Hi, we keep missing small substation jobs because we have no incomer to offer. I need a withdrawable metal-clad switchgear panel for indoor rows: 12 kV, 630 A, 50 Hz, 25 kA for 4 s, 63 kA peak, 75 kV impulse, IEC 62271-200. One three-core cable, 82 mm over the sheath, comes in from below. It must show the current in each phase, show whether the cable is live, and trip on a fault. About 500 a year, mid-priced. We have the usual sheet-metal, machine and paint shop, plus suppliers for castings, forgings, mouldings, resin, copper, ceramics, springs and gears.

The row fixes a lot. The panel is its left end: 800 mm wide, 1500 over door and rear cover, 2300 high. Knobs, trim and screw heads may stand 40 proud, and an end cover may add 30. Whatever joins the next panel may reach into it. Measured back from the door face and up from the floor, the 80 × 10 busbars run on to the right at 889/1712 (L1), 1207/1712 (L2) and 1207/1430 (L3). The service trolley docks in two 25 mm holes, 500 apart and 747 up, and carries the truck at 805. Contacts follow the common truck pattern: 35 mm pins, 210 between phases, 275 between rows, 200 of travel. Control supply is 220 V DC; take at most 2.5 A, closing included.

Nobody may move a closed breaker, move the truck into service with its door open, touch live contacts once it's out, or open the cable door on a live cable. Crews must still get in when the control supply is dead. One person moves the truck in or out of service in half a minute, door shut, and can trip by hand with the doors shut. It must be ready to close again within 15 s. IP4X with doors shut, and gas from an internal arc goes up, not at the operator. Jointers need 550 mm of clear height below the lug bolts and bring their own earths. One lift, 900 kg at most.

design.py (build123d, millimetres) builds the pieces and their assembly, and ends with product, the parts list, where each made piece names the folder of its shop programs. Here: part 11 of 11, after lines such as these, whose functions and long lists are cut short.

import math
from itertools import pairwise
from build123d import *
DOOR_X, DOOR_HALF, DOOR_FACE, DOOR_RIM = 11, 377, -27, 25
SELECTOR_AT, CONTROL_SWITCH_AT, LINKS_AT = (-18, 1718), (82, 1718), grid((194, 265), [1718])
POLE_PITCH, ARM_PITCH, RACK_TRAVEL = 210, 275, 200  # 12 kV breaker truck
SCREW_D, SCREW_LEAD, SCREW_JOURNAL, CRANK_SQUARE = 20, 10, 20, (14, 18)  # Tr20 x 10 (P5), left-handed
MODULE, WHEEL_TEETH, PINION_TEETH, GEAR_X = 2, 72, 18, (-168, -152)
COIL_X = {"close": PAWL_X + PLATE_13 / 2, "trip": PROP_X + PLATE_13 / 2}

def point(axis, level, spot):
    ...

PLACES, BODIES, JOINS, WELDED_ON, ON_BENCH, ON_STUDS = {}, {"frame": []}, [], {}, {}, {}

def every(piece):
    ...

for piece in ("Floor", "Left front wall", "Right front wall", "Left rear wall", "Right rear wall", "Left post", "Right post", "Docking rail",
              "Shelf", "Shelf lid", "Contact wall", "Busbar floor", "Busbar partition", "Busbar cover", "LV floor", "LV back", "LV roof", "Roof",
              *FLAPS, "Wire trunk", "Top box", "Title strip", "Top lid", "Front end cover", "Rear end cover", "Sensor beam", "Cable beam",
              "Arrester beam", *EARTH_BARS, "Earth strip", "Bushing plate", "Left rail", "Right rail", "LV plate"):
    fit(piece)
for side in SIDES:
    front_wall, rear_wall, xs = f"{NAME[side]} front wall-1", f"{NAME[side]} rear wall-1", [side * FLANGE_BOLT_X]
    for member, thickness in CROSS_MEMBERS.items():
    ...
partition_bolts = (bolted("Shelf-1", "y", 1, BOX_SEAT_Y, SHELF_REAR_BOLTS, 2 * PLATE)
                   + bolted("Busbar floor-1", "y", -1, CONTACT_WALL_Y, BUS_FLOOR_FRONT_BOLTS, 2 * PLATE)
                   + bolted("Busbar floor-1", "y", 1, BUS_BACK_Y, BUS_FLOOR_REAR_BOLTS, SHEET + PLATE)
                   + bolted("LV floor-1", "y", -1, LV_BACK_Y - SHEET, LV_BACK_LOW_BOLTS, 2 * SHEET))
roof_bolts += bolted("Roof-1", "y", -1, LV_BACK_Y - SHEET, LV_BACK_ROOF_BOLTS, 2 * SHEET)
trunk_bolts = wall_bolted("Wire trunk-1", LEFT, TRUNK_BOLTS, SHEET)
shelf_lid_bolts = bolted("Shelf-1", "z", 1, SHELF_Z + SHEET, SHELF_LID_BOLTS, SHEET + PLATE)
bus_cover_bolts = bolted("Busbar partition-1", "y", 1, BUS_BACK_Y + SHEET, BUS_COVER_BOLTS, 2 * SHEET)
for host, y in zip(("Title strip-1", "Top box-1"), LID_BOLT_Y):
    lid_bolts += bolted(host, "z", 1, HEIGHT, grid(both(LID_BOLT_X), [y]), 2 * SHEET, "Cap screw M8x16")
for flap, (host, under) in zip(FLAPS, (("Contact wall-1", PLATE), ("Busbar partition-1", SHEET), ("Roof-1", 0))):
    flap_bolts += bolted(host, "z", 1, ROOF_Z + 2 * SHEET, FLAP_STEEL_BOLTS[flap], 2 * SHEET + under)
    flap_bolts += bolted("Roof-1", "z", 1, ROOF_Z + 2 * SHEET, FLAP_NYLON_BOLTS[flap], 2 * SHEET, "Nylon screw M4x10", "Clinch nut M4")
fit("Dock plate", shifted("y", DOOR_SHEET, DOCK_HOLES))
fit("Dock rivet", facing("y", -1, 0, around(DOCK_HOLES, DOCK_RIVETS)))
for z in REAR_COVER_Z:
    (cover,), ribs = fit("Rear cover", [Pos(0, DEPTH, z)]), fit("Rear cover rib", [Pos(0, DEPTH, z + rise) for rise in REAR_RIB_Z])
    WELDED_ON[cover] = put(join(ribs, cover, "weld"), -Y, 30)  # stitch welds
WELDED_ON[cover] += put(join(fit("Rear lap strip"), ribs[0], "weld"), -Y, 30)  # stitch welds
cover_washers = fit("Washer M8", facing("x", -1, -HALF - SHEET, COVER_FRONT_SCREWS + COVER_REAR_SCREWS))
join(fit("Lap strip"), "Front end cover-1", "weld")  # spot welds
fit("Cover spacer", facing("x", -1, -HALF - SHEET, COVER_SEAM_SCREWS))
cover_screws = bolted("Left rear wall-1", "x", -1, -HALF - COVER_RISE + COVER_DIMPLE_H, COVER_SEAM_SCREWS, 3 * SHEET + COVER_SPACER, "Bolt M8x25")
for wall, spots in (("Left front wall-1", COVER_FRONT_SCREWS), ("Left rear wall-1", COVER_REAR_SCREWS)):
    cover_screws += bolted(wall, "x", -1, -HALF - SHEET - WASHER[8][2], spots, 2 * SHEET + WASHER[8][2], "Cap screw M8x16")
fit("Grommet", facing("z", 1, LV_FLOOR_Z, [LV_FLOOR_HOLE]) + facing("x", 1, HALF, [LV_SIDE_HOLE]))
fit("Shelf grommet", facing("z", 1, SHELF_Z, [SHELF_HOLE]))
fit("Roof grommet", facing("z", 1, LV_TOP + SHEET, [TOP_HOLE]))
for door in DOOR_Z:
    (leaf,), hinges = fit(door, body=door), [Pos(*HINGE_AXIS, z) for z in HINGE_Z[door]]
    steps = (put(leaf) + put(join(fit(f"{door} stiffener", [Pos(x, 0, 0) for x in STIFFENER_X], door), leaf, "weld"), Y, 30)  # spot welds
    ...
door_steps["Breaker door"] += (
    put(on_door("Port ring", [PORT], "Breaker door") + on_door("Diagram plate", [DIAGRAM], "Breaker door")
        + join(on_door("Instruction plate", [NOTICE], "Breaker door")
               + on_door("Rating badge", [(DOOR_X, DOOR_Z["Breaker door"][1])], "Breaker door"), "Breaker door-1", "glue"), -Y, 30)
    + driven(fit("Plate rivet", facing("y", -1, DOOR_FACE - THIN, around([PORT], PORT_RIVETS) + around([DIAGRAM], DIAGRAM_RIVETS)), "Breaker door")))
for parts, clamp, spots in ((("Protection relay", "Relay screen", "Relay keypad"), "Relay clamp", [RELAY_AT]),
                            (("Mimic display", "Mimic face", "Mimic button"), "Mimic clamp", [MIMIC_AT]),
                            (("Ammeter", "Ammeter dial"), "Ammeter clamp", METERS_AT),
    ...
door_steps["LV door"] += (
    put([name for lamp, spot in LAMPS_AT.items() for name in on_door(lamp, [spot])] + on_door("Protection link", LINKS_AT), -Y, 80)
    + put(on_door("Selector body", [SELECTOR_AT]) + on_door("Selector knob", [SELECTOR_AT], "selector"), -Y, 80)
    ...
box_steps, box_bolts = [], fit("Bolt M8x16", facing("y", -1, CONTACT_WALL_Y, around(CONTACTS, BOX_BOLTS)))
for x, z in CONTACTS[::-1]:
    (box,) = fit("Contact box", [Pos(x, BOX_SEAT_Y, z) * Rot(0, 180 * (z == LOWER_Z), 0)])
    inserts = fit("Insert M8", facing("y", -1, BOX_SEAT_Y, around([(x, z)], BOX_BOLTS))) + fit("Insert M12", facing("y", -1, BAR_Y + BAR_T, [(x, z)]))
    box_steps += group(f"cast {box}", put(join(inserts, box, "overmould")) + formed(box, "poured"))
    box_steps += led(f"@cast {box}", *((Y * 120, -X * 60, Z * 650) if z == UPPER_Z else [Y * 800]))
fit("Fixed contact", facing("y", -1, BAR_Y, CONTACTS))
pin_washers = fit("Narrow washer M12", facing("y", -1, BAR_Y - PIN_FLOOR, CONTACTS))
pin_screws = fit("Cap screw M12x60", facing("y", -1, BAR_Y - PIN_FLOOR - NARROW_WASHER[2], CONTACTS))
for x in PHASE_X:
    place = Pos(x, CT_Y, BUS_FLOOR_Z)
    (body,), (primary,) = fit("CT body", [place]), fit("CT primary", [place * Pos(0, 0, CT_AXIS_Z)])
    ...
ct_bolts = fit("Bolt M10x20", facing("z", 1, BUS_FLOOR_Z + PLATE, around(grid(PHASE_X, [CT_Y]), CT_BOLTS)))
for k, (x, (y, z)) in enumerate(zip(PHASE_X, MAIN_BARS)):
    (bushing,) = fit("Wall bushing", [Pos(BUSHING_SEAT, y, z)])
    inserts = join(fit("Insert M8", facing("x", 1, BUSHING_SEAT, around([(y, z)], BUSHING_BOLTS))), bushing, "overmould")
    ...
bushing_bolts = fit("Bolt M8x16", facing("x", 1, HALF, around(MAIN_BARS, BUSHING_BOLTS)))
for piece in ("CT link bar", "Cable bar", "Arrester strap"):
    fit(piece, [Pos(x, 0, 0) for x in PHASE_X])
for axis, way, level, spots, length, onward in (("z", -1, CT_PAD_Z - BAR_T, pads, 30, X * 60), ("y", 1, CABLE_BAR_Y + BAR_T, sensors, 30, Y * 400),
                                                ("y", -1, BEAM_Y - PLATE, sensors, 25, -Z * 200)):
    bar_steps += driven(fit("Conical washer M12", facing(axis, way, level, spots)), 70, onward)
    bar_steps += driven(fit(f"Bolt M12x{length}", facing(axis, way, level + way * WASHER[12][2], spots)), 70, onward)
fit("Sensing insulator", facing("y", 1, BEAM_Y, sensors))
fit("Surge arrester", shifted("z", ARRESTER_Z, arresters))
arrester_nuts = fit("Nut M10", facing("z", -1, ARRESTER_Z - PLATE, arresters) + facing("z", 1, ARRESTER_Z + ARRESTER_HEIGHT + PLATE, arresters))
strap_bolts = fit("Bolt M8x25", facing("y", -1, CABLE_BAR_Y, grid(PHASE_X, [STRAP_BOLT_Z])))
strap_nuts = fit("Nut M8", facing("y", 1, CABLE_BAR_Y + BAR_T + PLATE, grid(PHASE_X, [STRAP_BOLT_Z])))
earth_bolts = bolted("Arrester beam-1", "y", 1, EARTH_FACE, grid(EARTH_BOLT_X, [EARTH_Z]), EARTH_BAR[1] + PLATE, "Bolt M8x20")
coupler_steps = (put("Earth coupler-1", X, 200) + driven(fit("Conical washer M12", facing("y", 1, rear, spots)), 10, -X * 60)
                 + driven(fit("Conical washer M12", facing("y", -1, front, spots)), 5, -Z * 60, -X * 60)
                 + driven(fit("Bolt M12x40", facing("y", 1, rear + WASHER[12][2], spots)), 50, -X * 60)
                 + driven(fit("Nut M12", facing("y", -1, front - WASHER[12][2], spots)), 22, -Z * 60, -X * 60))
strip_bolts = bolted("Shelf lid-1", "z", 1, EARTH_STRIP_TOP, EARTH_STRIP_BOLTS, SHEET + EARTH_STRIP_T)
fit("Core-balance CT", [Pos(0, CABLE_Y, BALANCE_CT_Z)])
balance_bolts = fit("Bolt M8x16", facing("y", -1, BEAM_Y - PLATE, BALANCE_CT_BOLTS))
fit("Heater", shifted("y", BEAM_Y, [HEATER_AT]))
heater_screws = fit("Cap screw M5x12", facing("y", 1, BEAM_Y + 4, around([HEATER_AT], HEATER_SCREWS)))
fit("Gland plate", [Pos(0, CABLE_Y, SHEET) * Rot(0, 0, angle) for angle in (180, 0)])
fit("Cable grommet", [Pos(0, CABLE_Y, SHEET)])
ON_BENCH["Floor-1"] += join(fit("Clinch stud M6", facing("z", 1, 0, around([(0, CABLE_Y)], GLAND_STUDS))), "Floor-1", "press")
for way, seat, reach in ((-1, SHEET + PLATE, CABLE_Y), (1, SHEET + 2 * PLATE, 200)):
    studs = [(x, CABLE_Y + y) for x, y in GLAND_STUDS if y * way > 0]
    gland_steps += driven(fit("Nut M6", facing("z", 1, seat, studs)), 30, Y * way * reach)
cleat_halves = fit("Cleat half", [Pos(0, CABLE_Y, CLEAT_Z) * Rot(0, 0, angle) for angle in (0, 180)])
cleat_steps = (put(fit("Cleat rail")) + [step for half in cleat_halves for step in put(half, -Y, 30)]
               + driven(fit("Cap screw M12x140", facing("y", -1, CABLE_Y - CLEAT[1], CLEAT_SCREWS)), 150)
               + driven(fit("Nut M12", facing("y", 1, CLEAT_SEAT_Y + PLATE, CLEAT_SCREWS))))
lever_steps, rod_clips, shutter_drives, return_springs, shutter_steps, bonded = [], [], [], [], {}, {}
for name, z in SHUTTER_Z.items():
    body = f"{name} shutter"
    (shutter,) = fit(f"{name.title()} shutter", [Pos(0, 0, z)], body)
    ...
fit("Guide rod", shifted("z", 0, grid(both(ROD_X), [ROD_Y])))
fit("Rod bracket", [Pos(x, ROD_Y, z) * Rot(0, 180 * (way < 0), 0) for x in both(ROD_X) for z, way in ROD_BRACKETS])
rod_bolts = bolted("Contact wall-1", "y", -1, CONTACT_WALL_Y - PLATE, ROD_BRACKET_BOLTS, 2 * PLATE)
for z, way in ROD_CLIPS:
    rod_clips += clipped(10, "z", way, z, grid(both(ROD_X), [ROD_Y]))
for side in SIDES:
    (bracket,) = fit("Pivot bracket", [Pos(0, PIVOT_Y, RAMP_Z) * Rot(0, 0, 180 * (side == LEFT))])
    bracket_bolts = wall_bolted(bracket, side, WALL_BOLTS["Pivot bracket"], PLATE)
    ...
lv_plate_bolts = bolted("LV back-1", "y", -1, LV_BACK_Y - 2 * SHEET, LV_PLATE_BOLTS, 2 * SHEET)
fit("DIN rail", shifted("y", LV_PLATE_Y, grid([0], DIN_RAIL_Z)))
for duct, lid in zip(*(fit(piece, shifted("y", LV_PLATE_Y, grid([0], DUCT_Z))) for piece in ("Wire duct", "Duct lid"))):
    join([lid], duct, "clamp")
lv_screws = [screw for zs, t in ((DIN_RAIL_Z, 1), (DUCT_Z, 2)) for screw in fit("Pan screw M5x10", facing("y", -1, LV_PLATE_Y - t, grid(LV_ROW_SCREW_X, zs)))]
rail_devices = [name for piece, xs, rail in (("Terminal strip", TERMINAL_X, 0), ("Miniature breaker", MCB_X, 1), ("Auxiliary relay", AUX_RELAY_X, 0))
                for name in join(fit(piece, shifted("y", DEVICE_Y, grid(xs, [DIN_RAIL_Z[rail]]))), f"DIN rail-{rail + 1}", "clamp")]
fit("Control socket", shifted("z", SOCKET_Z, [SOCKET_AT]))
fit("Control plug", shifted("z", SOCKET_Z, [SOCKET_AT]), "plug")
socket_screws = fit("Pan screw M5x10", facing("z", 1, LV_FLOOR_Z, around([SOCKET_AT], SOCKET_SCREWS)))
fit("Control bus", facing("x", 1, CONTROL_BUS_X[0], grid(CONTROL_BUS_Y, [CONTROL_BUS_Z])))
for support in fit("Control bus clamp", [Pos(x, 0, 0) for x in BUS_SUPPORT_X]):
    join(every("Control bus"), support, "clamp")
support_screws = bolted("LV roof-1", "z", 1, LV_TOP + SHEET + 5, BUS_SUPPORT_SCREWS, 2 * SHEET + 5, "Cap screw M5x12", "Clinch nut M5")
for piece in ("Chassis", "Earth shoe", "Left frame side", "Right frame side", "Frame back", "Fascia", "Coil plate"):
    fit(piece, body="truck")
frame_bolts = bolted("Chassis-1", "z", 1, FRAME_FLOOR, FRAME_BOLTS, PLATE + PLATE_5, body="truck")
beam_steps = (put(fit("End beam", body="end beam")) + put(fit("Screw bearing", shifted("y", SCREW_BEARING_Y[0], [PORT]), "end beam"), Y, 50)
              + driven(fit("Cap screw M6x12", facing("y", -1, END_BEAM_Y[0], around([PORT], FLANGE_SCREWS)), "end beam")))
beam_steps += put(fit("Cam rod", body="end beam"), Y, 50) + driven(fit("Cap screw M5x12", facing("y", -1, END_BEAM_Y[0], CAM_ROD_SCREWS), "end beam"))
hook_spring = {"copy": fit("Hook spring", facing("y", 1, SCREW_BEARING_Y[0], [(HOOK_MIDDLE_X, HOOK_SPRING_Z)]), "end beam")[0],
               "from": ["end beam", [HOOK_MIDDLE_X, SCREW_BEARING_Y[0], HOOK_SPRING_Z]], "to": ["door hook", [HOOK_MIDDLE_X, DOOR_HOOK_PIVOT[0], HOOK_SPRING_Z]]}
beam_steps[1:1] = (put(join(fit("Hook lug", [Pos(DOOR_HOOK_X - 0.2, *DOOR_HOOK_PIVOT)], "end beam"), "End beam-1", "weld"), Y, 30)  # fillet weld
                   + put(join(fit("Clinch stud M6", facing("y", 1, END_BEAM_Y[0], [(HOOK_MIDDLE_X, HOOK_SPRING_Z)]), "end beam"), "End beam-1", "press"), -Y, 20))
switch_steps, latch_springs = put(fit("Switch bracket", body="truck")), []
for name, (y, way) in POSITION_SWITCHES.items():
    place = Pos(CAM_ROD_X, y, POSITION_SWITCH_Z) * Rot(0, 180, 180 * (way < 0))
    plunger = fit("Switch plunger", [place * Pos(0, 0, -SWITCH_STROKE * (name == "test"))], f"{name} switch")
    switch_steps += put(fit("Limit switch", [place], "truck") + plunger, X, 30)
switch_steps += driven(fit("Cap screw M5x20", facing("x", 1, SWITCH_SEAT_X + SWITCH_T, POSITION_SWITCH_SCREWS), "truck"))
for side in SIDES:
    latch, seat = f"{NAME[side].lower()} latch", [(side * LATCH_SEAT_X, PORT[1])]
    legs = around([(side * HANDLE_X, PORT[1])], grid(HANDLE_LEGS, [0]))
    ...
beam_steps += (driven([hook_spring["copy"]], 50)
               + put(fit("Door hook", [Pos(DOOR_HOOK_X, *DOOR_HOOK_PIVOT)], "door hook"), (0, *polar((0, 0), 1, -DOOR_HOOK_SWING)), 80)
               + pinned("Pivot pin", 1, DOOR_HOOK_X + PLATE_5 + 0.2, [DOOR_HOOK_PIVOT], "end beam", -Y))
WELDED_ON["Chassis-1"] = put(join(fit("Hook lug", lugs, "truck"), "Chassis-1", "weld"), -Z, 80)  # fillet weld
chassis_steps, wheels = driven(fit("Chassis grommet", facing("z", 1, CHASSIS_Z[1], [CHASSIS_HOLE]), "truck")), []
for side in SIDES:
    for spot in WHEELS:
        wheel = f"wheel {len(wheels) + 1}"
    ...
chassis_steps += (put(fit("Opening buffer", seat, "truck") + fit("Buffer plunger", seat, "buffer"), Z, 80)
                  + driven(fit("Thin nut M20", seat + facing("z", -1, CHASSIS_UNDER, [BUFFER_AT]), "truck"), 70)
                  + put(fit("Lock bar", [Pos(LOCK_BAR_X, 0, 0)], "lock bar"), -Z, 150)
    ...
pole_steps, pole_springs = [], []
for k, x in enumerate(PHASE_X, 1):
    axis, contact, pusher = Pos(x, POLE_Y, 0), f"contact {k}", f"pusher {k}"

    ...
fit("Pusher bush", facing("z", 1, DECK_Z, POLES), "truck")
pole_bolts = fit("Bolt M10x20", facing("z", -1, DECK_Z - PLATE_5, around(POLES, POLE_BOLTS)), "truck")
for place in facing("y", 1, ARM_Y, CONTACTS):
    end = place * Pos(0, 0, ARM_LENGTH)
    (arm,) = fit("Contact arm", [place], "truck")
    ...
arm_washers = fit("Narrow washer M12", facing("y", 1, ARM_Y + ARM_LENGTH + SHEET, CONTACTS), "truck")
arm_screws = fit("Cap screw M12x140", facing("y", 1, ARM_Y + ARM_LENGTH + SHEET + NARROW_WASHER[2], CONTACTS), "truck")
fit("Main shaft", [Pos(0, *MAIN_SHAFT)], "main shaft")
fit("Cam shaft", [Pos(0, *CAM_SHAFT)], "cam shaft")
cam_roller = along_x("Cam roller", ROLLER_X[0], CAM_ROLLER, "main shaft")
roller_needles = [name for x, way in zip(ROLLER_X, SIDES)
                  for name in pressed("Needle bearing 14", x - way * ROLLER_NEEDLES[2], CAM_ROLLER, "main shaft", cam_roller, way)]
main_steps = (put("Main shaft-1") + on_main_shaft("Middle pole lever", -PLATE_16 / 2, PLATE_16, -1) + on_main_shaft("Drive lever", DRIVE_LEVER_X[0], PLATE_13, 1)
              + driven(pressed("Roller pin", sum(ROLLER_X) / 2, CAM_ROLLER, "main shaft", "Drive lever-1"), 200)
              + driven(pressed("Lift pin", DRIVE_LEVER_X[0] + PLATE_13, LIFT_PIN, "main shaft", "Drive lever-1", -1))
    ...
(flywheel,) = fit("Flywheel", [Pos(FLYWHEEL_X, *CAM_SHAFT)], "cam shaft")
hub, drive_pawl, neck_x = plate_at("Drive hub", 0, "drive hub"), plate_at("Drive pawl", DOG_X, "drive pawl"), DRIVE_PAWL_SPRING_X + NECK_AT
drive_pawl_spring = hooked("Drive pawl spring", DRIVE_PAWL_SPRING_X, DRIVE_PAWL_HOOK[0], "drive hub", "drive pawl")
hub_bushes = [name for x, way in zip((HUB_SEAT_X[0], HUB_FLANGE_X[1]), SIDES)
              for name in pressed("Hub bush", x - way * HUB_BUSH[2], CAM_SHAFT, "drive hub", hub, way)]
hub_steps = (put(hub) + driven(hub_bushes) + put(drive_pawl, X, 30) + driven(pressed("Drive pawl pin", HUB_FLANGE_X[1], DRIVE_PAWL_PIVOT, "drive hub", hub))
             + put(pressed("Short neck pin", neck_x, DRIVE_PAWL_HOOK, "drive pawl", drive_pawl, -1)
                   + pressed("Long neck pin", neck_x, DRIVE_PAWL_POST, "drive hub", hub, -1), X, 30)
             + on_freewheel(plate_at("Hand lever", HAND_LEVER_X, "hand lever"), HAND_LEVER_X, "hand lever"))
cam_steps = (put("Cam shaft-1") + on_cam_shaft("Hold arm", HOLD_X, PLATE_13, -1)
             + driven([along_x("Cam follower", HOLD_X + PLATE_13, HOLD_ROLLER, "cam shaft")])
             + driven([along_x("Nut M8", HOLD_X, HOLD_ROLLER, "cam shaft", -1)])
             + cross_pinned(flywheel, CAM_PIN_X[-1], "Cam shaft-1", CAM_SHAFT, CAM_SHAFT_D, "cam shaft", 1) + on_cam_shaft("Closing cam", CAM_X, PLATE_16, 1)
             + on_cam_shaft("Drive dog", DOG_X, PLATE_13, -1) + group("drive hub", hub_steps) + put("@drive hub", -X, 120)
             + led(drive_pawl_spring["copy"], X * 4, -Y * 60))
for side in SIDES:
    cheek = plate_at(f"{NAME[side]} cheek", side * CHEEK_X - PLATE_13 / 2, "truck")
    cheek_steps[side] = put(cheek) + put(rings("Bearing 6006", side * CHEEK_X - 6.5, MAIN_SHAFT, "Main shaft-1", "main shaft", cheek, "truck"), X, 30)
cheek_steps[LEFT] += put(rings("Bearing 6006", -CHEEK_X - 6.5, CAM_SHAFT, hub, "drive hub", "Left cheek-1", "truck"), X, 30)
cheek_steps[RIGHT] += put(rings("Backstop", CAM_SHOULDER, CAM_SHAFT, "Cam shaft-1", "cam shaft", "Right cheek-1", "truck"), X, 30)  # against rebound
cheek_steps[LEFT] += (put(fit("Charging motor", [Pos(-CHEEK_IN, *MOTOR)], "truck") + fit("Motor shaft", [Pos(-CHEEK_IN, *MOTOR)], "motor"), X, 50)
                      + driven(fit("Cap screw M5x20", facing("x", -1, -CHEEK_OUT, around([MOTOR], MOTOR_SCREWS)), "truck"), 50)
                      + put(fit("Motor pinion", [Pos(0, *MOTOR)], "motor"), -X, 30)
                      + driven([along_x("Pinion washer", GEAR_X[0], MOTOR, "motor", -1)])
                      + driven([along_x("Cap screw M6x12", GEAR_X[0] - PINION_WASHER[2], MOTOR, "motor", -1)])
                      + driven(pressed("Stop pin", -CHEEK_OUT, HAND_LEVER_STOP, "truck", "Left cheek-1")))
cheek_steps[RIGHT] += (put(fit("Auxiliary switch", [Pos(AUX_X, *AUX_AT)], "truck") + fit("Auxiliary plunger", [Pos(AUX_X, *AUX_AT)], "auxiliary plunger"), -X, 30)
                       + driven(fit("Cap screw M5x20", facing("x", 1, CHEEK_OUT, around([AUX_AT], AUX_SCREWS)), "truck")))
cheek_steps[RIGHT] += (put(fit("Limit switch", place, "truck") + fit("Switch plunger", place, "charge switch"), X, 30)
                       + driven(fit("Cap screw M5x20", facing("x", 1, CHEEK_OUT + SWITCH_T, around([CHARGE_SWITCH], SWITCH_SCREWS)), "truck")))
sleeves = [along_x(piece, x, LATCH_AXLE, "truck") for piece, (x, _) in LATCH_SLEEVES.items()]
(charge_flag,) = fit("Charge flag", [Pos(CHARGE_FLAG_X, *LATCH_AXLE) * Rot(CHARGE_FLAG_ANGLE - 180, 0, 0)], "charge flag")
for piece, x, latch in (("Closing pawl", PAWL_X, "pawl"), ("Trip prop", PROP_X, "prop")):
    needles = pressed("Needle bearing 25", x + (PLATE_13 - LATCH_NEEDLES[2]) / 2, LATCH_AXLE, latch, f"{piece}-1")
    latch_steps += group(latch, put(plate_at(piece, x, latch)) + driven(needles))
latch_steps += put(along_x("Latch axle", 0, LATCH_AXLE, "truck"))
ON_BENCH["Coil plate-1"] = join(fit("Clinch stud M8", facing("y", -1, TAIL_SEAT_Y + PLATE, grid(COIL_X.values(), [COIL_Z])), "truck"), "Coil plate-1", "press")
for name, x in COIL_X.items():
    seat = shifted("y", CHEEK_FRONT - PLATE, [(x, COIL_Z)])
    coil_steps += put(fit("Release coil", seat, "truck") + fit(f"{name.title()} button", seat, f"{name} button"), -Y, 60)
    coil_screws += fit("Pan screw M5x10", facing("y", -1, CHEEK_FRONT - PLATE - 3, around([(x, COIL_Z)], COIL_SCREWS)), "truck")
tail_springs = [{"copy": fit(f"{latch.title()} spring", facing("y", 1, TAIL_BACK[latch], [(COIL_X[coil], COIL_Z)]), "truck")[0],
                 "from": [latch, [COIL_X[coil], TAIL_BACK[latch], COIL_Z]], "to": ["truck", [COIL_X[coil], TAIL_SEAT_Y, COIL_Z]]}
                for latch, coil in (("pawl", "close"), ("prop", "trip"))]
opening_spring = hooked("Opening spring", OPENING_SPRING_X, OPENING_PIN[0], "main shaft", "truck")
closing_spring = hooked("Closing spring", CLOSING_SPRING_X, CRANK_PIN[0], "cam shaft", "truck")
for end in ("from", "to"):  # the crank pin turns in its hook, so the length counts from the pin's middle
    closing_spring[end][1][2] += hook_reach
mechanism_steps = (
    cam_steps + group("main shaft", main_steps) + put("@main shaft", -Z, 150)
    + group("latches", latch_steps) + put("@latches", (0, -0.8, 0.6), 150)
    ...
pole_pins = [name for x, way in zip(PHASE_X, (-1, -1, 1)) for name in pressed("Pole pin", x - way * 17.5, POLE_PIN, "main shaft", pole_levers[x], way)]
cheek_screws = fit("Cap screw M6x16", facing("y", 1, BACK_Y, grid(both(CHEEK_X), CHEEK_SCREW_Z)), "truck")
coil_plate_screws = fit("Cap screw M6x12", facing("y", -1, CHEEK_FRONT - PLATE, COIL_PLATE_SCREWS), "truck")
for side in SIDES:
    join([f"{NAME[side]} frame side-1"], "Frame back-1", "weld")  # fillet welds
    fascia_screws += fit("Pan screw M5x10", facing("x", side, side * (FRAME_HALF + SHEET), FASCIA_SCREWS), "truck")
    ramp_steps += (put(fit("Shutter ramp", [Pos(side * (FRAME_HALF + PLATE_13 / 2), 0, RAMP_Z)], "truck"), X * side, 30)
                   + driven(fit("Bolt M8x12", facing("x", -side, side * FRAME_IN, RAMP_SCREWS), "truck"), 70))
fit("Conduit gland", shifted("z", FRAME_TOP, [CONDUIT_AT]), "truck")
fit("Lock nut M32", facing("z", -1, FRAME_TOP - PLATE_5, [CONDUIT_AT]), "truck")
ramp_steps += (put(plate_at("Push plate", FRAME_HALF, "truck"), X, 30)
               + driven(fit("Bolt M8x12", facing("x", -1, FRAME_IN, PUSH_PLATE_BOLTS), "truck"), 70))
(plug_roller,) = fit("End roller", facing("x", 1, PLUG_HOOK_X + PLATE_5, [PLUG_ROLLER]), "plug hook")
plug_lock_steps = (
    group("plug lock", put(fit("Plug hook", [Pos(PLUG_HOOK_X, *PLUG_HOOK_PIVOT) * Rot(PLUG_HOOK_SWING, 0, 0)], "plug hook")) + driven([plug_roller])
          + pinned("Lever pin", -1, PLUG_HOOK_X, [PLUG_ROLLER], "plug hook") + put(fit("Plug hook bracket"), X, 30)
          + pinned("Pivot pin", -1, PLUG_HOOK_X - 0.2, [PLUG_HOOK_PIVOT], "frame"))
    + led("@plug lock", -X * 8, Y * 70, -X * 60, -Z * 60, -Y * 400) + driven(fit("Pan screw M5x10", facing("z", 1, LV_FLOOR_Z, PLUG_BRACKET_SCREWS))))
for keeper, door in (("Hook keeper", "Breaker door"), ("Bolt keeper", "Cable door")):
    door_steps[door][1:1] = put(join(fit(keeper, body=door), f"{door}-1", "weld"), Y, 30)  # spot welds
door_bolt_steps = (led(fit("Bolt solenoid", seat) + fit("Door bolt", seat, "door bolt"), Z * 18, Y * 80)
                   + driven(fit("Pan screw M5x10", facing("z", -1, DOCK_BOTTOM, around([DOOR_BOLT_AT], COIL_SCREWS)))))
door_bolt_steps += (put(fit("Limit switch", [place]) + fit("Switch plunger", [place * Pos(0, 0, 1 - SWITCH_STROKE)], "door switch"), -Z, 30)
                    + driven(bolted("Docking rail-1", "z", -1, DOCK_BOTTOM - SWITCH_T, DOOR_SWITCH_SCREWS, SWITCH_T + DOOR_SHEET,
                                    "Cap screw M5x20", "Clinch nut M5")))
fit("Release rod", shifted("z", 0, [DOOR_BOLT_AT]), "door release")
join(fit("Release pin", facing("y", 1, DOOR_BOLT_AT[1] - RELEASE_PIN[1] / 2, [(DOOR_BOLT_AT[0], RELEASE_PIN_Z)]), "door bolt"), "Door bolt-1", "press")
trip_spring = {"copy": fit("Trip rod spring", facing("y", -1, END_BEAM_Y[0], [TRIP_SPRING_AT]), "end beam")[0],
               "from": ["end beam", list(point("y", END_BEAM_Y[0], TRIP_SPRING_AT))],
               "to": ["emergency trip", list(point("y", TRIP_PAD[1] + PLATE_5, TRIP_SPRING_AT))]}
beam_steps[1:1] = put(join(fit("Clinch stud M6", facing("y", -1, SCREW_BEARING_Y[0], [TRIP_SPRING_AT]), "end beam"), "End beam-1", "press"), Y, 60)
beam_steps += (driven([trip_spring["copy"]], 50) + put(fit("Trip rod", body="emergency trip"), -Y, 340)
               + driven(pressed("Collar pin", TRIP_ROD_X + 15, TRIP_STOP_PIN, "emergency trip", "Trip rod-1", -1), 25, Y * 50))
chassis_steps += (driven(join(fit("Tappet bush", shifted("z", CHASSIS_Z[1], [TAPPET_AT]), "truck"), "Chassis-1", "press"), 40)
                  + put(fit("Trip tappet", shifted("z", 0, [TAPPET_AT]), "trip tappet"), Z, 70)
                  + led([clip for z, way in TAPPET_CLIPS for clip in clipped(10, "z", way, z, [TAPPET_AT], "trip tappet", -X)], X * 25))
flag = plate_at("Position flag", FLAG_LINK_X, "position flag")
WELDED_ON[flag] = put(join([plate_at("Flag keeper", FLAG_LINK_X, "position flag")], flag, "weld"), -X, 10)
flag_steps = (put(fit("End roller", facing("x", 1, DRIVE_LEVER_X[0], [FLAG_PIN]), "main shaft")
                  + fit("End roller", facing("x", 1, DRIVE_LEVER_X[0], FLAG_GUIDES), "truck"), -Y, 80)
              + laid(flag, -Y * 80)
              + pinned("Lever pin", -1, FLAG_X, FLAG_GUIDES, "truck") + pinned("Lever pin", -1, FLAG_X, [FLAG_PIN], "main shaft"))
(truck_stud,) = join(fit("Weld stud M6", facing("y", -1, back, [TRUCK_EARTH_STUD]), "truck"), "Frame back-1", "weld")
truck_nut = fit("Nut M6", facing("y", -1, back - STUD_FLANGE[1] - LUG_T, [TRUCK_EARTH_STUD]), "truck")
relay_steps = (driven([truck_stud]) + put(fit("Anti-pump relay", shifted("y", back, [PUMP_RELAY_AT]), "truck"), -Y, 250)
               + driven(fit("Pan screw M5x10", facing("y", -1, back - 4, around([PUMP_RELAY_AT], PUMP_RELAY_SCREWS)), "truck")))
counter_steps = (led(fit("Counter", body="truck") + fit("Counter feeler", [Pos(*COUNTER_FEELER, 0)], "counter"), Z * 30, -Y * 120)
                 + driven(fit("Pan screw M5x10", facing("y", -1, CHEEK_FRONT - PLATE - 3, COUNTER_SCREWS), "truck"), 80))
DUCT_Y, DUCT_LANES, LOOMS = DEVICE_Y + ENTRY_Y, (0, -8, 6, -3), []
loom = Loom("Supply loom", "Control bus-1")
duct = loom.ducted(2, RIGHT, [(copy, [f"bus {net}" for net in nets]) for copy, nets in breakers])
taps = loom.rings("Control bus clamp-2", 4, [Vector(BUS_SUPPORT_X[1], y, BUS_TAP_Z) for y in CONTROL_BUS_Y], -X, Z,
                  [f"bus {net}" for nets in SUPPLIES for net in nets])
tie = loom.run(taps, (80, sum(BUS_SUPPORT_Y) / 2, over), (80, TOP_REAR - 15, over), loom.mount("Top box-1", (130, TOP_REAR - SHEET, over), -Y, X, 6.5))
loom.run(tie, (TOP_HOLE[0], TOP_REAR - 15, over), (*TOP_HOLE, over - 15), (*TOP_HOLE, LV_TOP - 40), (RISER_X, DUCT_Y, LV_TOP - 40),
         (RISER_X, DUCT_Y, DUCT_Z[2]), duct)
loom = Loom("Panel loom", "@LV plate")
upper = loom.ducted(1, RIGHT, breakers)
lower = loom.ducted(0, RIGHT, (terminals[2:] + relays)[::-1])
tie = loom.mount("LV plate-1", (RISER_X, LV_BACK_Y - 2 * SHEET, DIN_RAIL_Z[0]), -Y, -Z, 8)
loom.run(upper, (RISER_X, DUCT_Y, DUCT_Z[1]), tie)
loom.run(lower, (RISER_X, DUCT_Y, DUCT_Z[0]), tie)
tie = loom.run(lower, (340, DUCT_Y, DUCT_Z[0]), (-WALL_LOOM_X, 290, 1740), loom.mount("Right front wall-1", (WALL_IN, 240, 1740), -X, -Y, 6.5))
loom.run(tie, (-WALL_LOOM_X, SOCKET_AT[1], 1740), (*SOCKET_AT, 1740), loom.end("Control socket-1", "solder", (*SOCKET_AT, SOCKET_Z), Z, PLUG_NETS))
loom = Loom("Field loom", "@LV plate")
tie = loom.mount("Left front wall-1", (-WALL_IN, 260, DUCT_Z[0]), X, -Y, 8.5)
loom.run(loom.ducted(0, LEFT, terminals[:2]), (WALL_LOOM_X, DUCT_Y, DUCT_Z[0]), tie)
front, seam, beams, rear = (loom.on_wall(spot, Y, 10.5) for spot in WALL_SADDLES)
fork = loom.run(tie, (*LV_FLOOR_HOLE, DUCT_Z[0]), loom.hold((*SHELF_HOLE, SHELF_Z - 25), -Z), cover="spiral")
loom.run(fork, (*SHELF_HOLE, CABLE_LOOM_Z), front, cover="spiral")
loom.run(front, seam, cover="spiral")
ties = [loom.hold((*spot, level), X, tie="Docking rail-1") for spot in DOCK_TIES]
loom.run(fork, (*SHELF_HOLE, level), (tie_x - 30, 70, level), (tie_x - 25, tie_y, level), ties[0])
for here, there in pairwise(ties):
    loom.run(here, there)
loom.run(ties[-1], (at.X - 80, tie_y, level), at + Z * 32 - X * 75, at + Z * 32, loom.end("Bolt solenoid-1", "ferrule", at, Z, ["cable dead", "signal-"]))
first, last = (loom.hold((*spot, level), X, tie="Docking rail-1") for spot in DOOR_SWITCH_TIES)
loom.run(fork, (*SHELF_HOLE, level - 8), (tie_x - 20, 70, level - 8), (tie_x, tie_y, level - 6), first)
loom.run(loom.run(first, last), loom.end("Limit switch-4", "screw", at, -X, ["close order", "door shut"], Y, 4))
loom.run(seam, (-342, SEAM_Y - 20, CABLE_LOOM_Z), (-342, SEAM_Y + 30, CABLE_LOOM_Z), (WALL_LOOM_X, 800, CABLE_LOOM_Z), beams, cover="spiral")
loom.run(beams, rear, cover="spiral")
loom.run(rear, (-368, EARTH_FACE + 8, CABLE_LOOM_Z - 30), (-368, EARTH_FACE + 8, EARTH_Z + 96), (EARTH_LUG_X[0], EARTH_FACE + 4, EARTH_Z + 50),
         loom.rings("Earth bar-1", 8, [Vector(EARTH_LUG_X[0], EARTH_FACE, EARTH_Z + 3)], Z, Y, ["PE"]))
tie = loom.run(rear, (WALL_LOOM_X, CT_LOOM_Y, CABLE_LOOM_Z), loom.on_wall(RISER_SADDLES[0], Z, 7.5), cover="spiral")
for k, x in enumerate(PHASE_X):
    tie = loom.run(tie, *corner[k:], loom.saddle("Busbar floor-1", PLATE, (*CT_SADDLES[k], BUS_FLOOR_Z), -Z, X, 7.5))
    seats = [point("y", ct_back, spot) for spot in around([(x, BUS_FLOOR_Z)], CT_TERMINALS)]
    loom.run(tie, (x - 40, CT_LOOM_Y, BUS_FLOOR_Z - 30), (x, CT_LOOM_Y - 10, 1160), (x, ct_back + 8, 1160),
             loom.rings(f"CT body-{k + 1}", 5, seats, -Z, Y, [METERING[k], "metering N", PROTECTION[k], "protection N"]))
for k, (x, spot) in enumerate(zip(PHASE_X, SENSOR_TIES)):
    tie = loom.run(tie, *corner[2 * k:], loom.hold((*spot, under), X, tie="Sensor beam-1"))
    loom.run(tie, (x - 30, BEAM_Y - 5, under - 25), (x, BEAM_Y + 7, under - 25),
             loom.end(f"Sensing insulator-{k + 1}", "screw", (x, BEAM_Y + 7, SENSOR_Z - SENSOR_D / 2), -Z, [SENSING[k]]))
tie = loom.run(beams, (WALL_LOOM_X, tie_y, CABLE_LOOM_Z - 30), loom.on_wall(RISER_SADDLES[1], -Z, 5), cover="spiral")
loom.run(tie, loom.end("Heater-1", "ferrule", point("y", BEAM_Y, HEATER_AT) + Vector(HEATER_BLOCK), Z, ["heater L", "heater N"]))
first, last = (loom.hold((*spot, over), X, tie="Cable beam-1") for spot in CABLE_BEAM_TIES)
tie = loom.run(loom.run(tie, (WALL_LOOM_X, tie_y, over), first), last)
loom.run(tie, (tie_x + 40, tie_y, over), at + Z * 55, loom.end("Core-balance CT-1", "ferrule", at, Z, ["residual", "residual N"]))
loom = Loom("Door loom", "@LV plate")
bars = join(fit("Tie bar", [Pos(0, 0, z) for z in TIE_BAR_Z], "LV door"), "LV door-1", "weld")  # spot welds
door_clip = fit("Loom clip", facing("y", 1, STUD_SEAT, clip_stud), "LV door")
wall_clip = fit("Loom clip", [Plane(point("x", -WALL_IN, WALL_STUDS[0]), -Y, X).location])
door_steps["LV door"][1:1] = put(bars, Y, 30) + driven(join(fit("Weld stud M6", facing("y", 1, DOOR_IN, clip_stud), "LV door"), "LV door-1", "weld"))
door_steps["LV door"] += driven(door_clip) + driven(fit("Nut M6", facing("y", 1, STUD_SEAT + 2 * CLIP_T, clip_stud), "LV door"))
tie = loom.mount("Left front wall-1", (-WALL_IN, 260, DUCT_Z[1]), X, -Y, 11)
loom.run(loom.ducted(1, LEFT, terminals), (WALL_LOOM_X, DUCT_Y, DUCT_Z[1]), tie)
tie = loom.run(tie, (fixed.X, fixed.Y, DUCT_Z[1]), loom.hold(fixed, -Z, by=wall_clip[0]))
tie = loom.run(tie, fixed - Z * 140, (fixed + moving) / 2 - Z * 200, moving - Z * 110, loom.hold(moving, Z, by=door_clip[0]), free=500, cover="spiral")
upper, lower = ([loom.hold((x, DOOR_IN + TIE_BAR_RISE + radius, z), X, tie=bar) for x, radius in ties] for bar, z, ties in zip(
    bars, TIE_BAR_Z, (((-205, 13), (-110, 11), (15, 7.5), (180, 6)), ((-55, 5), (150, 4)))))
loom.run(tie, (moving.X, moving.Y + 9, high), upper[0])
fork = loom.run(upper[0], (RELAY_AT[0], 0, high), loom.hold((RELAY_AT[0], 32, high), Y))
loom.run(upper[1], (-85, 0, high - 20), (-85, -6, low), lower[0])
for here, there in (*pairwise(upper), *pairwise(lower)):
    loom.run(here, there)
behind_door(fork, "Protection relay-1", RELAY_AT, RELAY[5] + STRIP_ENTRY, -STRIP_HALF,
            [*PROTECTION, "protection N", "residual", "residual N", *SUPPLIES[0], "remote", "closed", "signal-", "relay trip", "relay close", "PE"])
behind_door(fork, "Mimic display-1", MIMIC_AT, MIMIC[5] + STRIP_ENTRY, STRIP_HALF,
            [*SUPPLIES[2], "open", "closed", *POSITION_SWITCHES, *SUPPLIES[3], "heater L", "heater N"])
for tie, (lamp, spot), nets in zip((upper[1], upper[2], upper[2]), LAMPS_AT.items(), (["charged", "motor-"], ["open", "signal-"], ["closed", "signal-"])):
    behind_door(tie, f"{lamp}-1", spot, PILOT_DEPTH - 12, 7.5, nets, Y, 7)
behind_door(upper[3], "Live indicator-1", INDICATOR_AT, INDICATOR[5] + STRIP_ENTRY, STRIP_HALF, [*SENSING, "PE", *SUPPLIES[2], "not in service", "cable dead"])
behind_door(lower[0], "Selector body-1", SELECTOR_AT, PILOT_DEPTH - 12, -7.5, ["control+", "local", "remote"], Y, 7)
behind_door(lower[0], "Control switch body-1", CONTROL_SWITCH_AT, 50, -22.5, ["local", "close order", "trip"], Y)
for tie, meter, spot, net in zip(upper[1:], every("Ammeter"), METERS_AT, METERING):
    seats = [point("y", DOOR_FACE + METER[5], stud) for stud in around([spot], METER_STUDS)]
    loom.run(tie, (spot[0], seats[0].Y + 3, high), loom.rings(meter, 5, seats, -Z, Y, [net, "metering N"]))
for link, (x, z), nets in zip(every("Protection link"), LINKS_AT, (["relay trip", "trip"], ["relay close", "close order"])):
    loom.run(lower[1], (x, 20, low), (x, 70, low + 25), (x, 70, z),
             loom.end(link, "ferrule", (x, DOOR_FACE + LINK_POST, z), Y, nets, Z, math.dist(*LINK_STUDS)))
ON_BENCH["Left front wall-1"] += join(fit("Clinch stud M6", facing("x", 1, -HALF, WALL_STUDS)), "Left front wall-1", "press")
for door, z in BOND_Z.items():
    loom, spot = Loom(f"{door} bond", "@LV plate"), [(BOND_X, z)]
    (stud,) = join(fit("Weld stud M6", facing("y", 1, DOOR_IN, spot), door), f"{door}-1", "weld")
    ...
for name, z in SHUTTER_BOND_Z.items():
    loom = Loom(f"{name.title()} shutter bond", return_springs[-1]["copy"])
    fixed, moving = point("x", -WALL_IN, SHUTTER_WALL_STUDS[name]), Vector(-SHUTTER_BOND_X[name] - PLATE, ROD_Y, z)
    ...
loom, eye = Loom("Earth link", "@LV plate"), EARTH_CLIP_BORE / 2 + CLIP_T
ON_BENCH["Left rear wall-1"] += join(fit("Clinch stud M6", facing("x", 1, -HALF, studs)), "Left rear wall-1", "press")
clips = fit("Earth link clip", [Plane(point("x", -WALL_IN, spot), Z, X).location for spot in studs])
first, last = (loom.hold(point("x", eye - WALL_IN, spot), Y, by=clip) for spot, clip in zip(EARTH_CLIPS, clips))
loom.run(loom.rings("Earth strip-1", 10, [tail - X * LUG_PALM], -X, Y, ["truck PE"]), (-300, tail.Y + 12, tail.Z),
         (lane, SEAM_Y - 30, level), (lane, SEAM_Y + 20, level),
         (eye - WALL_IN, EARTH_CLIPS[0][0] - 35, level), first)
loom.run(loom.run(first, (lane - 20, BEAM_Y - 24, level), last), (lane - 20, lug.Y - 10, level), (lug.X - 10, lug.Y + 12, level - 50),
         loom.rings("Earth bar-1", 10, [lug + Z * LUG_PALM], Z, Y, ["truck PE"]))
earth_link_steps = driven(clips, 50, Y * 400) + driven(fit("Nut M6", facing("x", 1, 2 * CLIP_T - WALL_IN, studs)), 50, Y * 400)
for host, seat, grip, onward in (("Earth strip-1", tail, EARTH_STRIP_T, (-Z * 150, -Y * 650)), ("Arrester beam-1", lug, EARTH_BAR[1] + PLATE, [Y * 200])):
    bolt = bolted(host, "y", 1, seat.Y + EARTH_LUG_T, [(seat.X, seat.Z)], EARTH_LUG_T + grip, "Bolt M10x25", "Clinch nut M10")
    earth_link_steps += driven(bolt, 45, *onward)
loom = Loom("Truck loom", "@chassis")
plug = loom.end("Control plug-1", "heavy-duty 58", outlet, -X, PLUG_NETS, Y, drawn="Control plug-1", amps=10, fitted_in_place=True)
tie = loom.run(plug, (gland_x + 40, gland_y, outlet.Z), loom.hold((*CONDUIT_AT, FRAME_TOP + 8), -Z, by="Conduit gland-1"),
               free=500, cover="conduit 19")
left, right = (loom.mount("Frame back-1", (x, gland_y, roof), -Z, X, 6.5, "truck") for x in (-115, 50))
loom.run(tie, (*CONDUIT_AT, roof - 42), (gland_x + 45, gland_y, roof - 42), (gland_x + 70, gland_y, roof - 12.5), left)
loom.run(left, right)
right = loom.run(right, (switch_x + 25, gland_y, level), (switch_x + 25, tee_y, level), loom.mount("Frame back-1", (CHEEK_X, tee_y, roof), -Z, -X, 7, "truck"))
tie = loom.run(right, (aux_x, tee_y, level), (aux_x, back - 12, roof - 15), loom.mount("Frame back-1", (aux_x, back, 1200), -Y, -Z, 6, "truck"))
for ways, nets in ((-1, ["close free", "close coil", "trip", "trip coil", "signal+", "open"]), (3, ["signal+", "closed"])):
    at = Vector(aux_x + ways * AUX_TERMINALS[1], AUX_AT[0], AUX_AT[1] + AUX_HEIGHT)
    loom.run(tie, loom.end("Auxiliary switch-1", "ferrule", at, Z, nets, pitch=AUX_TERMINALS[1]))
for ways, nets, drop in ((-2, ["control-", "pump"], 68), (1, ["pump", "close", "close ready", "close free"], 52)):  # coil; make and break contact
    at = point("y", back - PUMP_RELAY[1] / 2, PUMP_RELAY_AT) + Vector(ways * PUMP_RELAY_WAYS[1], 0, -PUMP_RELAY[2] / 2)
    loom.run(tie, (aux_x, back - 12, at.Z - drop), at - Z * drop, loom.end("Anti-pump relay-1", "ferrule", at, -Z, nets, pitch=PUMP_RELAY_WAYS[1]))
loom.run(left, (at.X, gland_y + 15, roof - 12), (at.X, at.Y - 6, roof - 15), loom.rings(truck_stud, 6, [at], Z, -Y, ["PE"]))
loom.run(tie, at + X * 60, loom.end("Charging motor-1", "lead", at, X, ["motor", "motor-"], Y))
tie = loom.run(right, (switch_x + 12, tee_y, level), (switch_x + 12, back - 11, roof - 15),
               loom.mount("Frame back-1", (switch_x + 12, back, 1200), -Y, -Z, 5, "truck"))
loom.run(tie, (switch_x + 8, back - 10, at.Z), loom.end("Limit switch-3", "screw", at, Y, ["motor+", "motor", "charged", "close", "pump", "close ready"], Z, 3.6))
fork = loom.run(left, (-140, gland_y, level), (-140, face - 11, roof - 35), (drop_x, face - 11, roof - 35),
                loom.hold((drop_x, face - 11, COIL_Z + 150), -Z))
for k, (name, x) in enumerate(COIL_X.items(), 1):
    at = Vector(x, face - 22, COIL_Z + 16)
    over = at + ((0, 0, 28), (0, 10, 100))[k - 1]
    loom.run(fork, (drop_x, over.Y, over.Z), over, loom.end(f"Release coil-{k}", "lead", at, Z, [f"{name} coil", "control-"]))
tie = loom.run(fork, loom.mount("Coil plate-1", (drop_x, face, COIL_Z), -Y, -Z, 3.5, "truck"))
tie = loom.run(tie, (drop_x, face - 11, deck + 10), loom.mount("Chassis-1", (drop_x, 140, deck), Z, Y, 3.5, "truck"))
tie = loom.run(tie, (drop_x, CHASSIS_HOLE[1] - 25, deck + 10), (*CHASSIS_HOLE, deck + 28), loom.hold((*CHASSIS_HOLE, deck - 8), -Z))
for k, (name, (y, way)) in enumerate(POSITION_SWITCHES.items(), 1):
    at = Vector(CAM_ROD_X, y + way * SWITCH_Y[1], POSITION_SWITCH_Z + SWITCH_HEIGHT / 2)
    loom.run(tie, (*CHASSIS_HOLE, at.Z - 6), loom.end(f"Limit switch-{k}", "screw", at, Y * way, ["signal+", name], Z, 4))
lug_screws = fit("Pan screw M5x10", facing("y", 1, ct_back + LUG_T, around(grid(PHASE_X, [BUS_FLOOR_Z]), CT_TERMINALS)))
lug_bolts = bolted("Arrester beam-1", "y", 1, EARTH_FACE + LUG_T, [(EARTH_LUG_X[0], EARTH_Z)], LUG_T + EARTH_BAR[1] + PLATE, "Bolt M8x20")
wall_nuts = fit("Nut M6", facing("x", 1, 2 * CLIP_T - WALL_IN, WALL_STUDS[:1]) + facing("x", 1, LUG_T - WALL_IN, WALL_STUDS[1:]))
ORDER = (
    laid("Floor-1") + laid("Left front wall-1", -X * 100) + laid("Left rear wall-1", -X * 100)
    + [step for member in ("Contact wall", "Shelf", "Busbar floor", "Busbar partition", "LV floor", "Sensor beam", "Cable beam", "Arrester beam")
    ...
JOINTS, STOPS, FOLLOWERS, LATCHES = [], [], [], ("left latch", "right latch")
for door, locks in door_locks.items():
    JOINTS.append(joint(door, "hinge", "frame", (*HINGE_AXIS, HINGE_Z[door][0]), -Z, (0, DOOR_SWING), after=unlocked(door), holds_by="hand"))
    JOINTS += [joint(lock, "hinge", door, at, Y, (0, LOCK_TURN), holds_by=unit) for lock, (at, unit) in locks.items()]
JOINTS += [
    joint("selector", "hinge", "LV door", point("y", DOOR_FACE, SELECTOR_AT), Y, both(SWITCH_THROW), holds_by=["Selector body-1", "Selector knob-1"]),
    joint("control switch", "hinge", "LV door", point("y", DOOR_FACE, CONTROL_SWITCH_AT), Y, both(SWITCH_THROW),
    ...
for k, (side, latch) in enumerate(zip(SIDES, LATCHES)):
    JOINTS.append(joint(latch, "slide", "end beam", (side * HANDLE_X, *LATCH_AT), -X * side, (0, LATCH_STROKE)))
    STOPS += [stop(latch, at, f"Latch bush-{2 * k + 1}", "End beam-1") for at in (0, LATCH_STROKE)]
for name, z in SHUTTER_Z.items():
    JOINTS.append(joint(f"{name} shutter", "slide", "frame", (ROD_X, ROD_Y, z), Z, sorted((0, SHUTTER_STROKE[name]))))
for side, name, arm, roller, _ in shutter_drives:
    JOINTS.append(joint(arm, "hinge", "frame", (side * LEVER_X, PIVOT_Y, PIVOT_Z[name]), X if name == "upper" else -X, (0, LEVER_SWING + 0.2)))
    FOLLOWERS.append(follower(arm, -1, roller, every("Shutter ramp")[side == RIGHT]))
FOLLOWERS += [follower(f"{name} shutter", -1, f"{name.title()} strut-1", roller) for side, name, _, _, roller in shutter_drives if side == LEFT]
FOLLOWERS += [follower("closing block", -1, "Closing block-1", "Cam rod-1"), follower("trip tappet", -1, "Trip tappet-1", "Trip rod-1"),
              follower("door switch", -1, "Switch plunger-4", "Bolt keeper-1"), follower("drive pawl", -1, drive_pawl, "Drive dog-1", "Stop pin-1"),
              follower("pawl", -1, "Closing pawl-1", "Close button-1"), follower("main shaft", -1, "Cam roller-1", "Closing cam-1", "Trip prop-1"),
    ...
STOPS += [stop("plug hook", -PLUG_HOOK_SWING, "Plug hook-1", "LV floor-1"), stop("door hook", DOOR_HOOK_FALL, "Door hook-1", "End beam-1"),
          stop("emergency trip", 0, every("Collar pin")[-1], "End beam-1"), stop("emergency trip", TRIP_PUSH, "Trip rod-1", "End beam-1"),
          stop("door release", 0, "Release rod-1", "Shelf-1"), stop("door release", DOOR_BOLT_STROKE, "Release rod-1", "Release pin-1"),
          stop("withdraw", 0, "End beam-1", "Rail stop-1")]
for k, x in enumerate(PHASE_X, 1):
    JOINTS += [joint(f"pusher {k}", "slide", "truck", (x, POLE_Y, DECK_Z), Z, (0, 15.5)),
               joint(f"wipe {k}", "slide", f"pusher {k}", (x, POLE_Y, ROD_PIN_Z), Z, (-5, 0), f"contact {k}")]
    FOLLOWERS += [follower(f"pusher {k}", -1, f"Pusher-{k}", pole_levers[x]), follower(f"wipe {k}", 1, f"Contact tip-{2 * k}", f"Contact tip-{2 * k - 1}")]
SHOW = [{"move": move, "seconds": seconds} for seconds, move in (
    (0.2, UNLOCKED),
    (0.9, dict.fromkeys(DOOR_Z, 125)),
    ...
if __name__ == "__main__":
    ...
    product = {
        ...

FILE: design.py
        "bodies": BODIES,
        "joins": JOINS,  # the truck's screws and plain nuts also get thread-locking compound
        "joints": JOINTS,
        "stops": STOPS,
        "followers": FOLLOWERS,
        "couples": [{"follows": "rack", "drive": "crank", "ratio": SCREW_LEAD / 360, "between": ["Lead nut-1", "Lead screw-1"], "left": True, "starts": 2},
                    {"follows": "motor", "drive": "charge", "ratio": WHEEL_TEETH / PINION_TEETH, "between": ["Motor pinion-1", "Charging wheel-1"]}],
        "springs": [*return_springs, *latch_springs, *pole_springs, *tail_springs, closing_spring, opening_spring, hook_spring, trip_spring,
                    drive_pawl_spring],
        "fills": [{"in": tube, "of": "vacuum", "litres": 0.65} for tube in every("Ceramic tube")],
        "drives": [{"joint": "charge", "by": ["Charging motor-1", "Motor shaft-1"], "rated": 75, "peak": 85, "speed": 24, "brake": False},
                   *({"joint": f"{name} button", "by": [coil, f"{name.title()} button-1"], "rated": 60, "peak": 90, "speed": 500, "brake": False}
                     for name, coil in zip(COIL_X, every("Release coil"))),
                   {"joint": "door bolt", "by": ["Bolt solenoid-1", "Door bolt-1"], "rated": 6, "peak": 12, "speed": 100, "brake": False}],
        # Primary, 12 kV 630 A: cable bars, CTs, link bars, lower pins, tulips, interrupters, upper pins, branch bars, main bars.
        # Control, 220 V DC from the top buses, 6 A breaker 1: relay, selector, control switch, links; close and trip coils, 1.1 A.
        #   A closing order passes the cable door's switch, the test or the service relay, the charge switch, the anti-pump relay's break
        #   contact and the auxiliary switch. While the spring is discharged the charge switch leads it to the anti-pump relay's coil instead,
        #   which then holds itself for as long as the order stands.
        # Motor, 220 V DC, breaker 2: the charge switch feeds the motor, 0.4 A, until the spring is charged, and then the amber lamp.
        # Signals, 220 V DC, breaker 3: auxiliary and position switches to lamps, relays and mimic display; live-line indicator.
        #   The solenoid that unbolts the cable door is fed through the service relay's break contact and the indicator's dead-cable contact
        #   in series, so also with the truck unplugged or out.
        # Heating, 230 V AC, breaker 4: the mimic display switches the heater, 0.5 A.
        # Measuring: CT secondaries, 5 A, to the meters and the relay; core-balance CT to the relay; sensing insulators to the indicator.
        "harnesses": [loom.listed() for loom in LOOMS],
        "order": ORDER,
        "show": SHOW,
        "stands": False,
        "mounted": ["Floor-1"],
        "spec": {"volts": 12000, "amps": 630, "hz": 50, "ka": 25, "bil_kv": 75, "watts_lost": 250, "cooling": "AN",
                 "ip": "IP40",  # once labels and port caps close the doors' holes; they are left off
                 "grams": 800000,
                 "mates": [["Fixed contact-1", "fixed contact 35"], ["Tulip finger-1", "tulip 35"], ["Main bar L1-1", "bar end 80"],
                           ["Cable bar-1", "bar end 60"], ["Earth coupler-1", "bar end 40"], ["DIN rail-1", "DIN rail"], ["Miniature breaker-1", "DIN foot"],
                           ["LV door-1", "22 mm hole", list(point("y", DOOR_FACE, SELECTOR_AT)), [0, -1, 0]], ["Red lamp-1", "22 mm device"],
                           ["Frame back-1", "gland hole M32"]],
                 "swap": {"pull": [0, -1, 0], "grip": "Latch handle-1", "release": "left latch", "live": False, "tools": True},
                 "work": [{"drive": "crank", "by": "hand", "out": "rack", "travel": RACK_TRAVEL, "newtons": 600}]},
    }
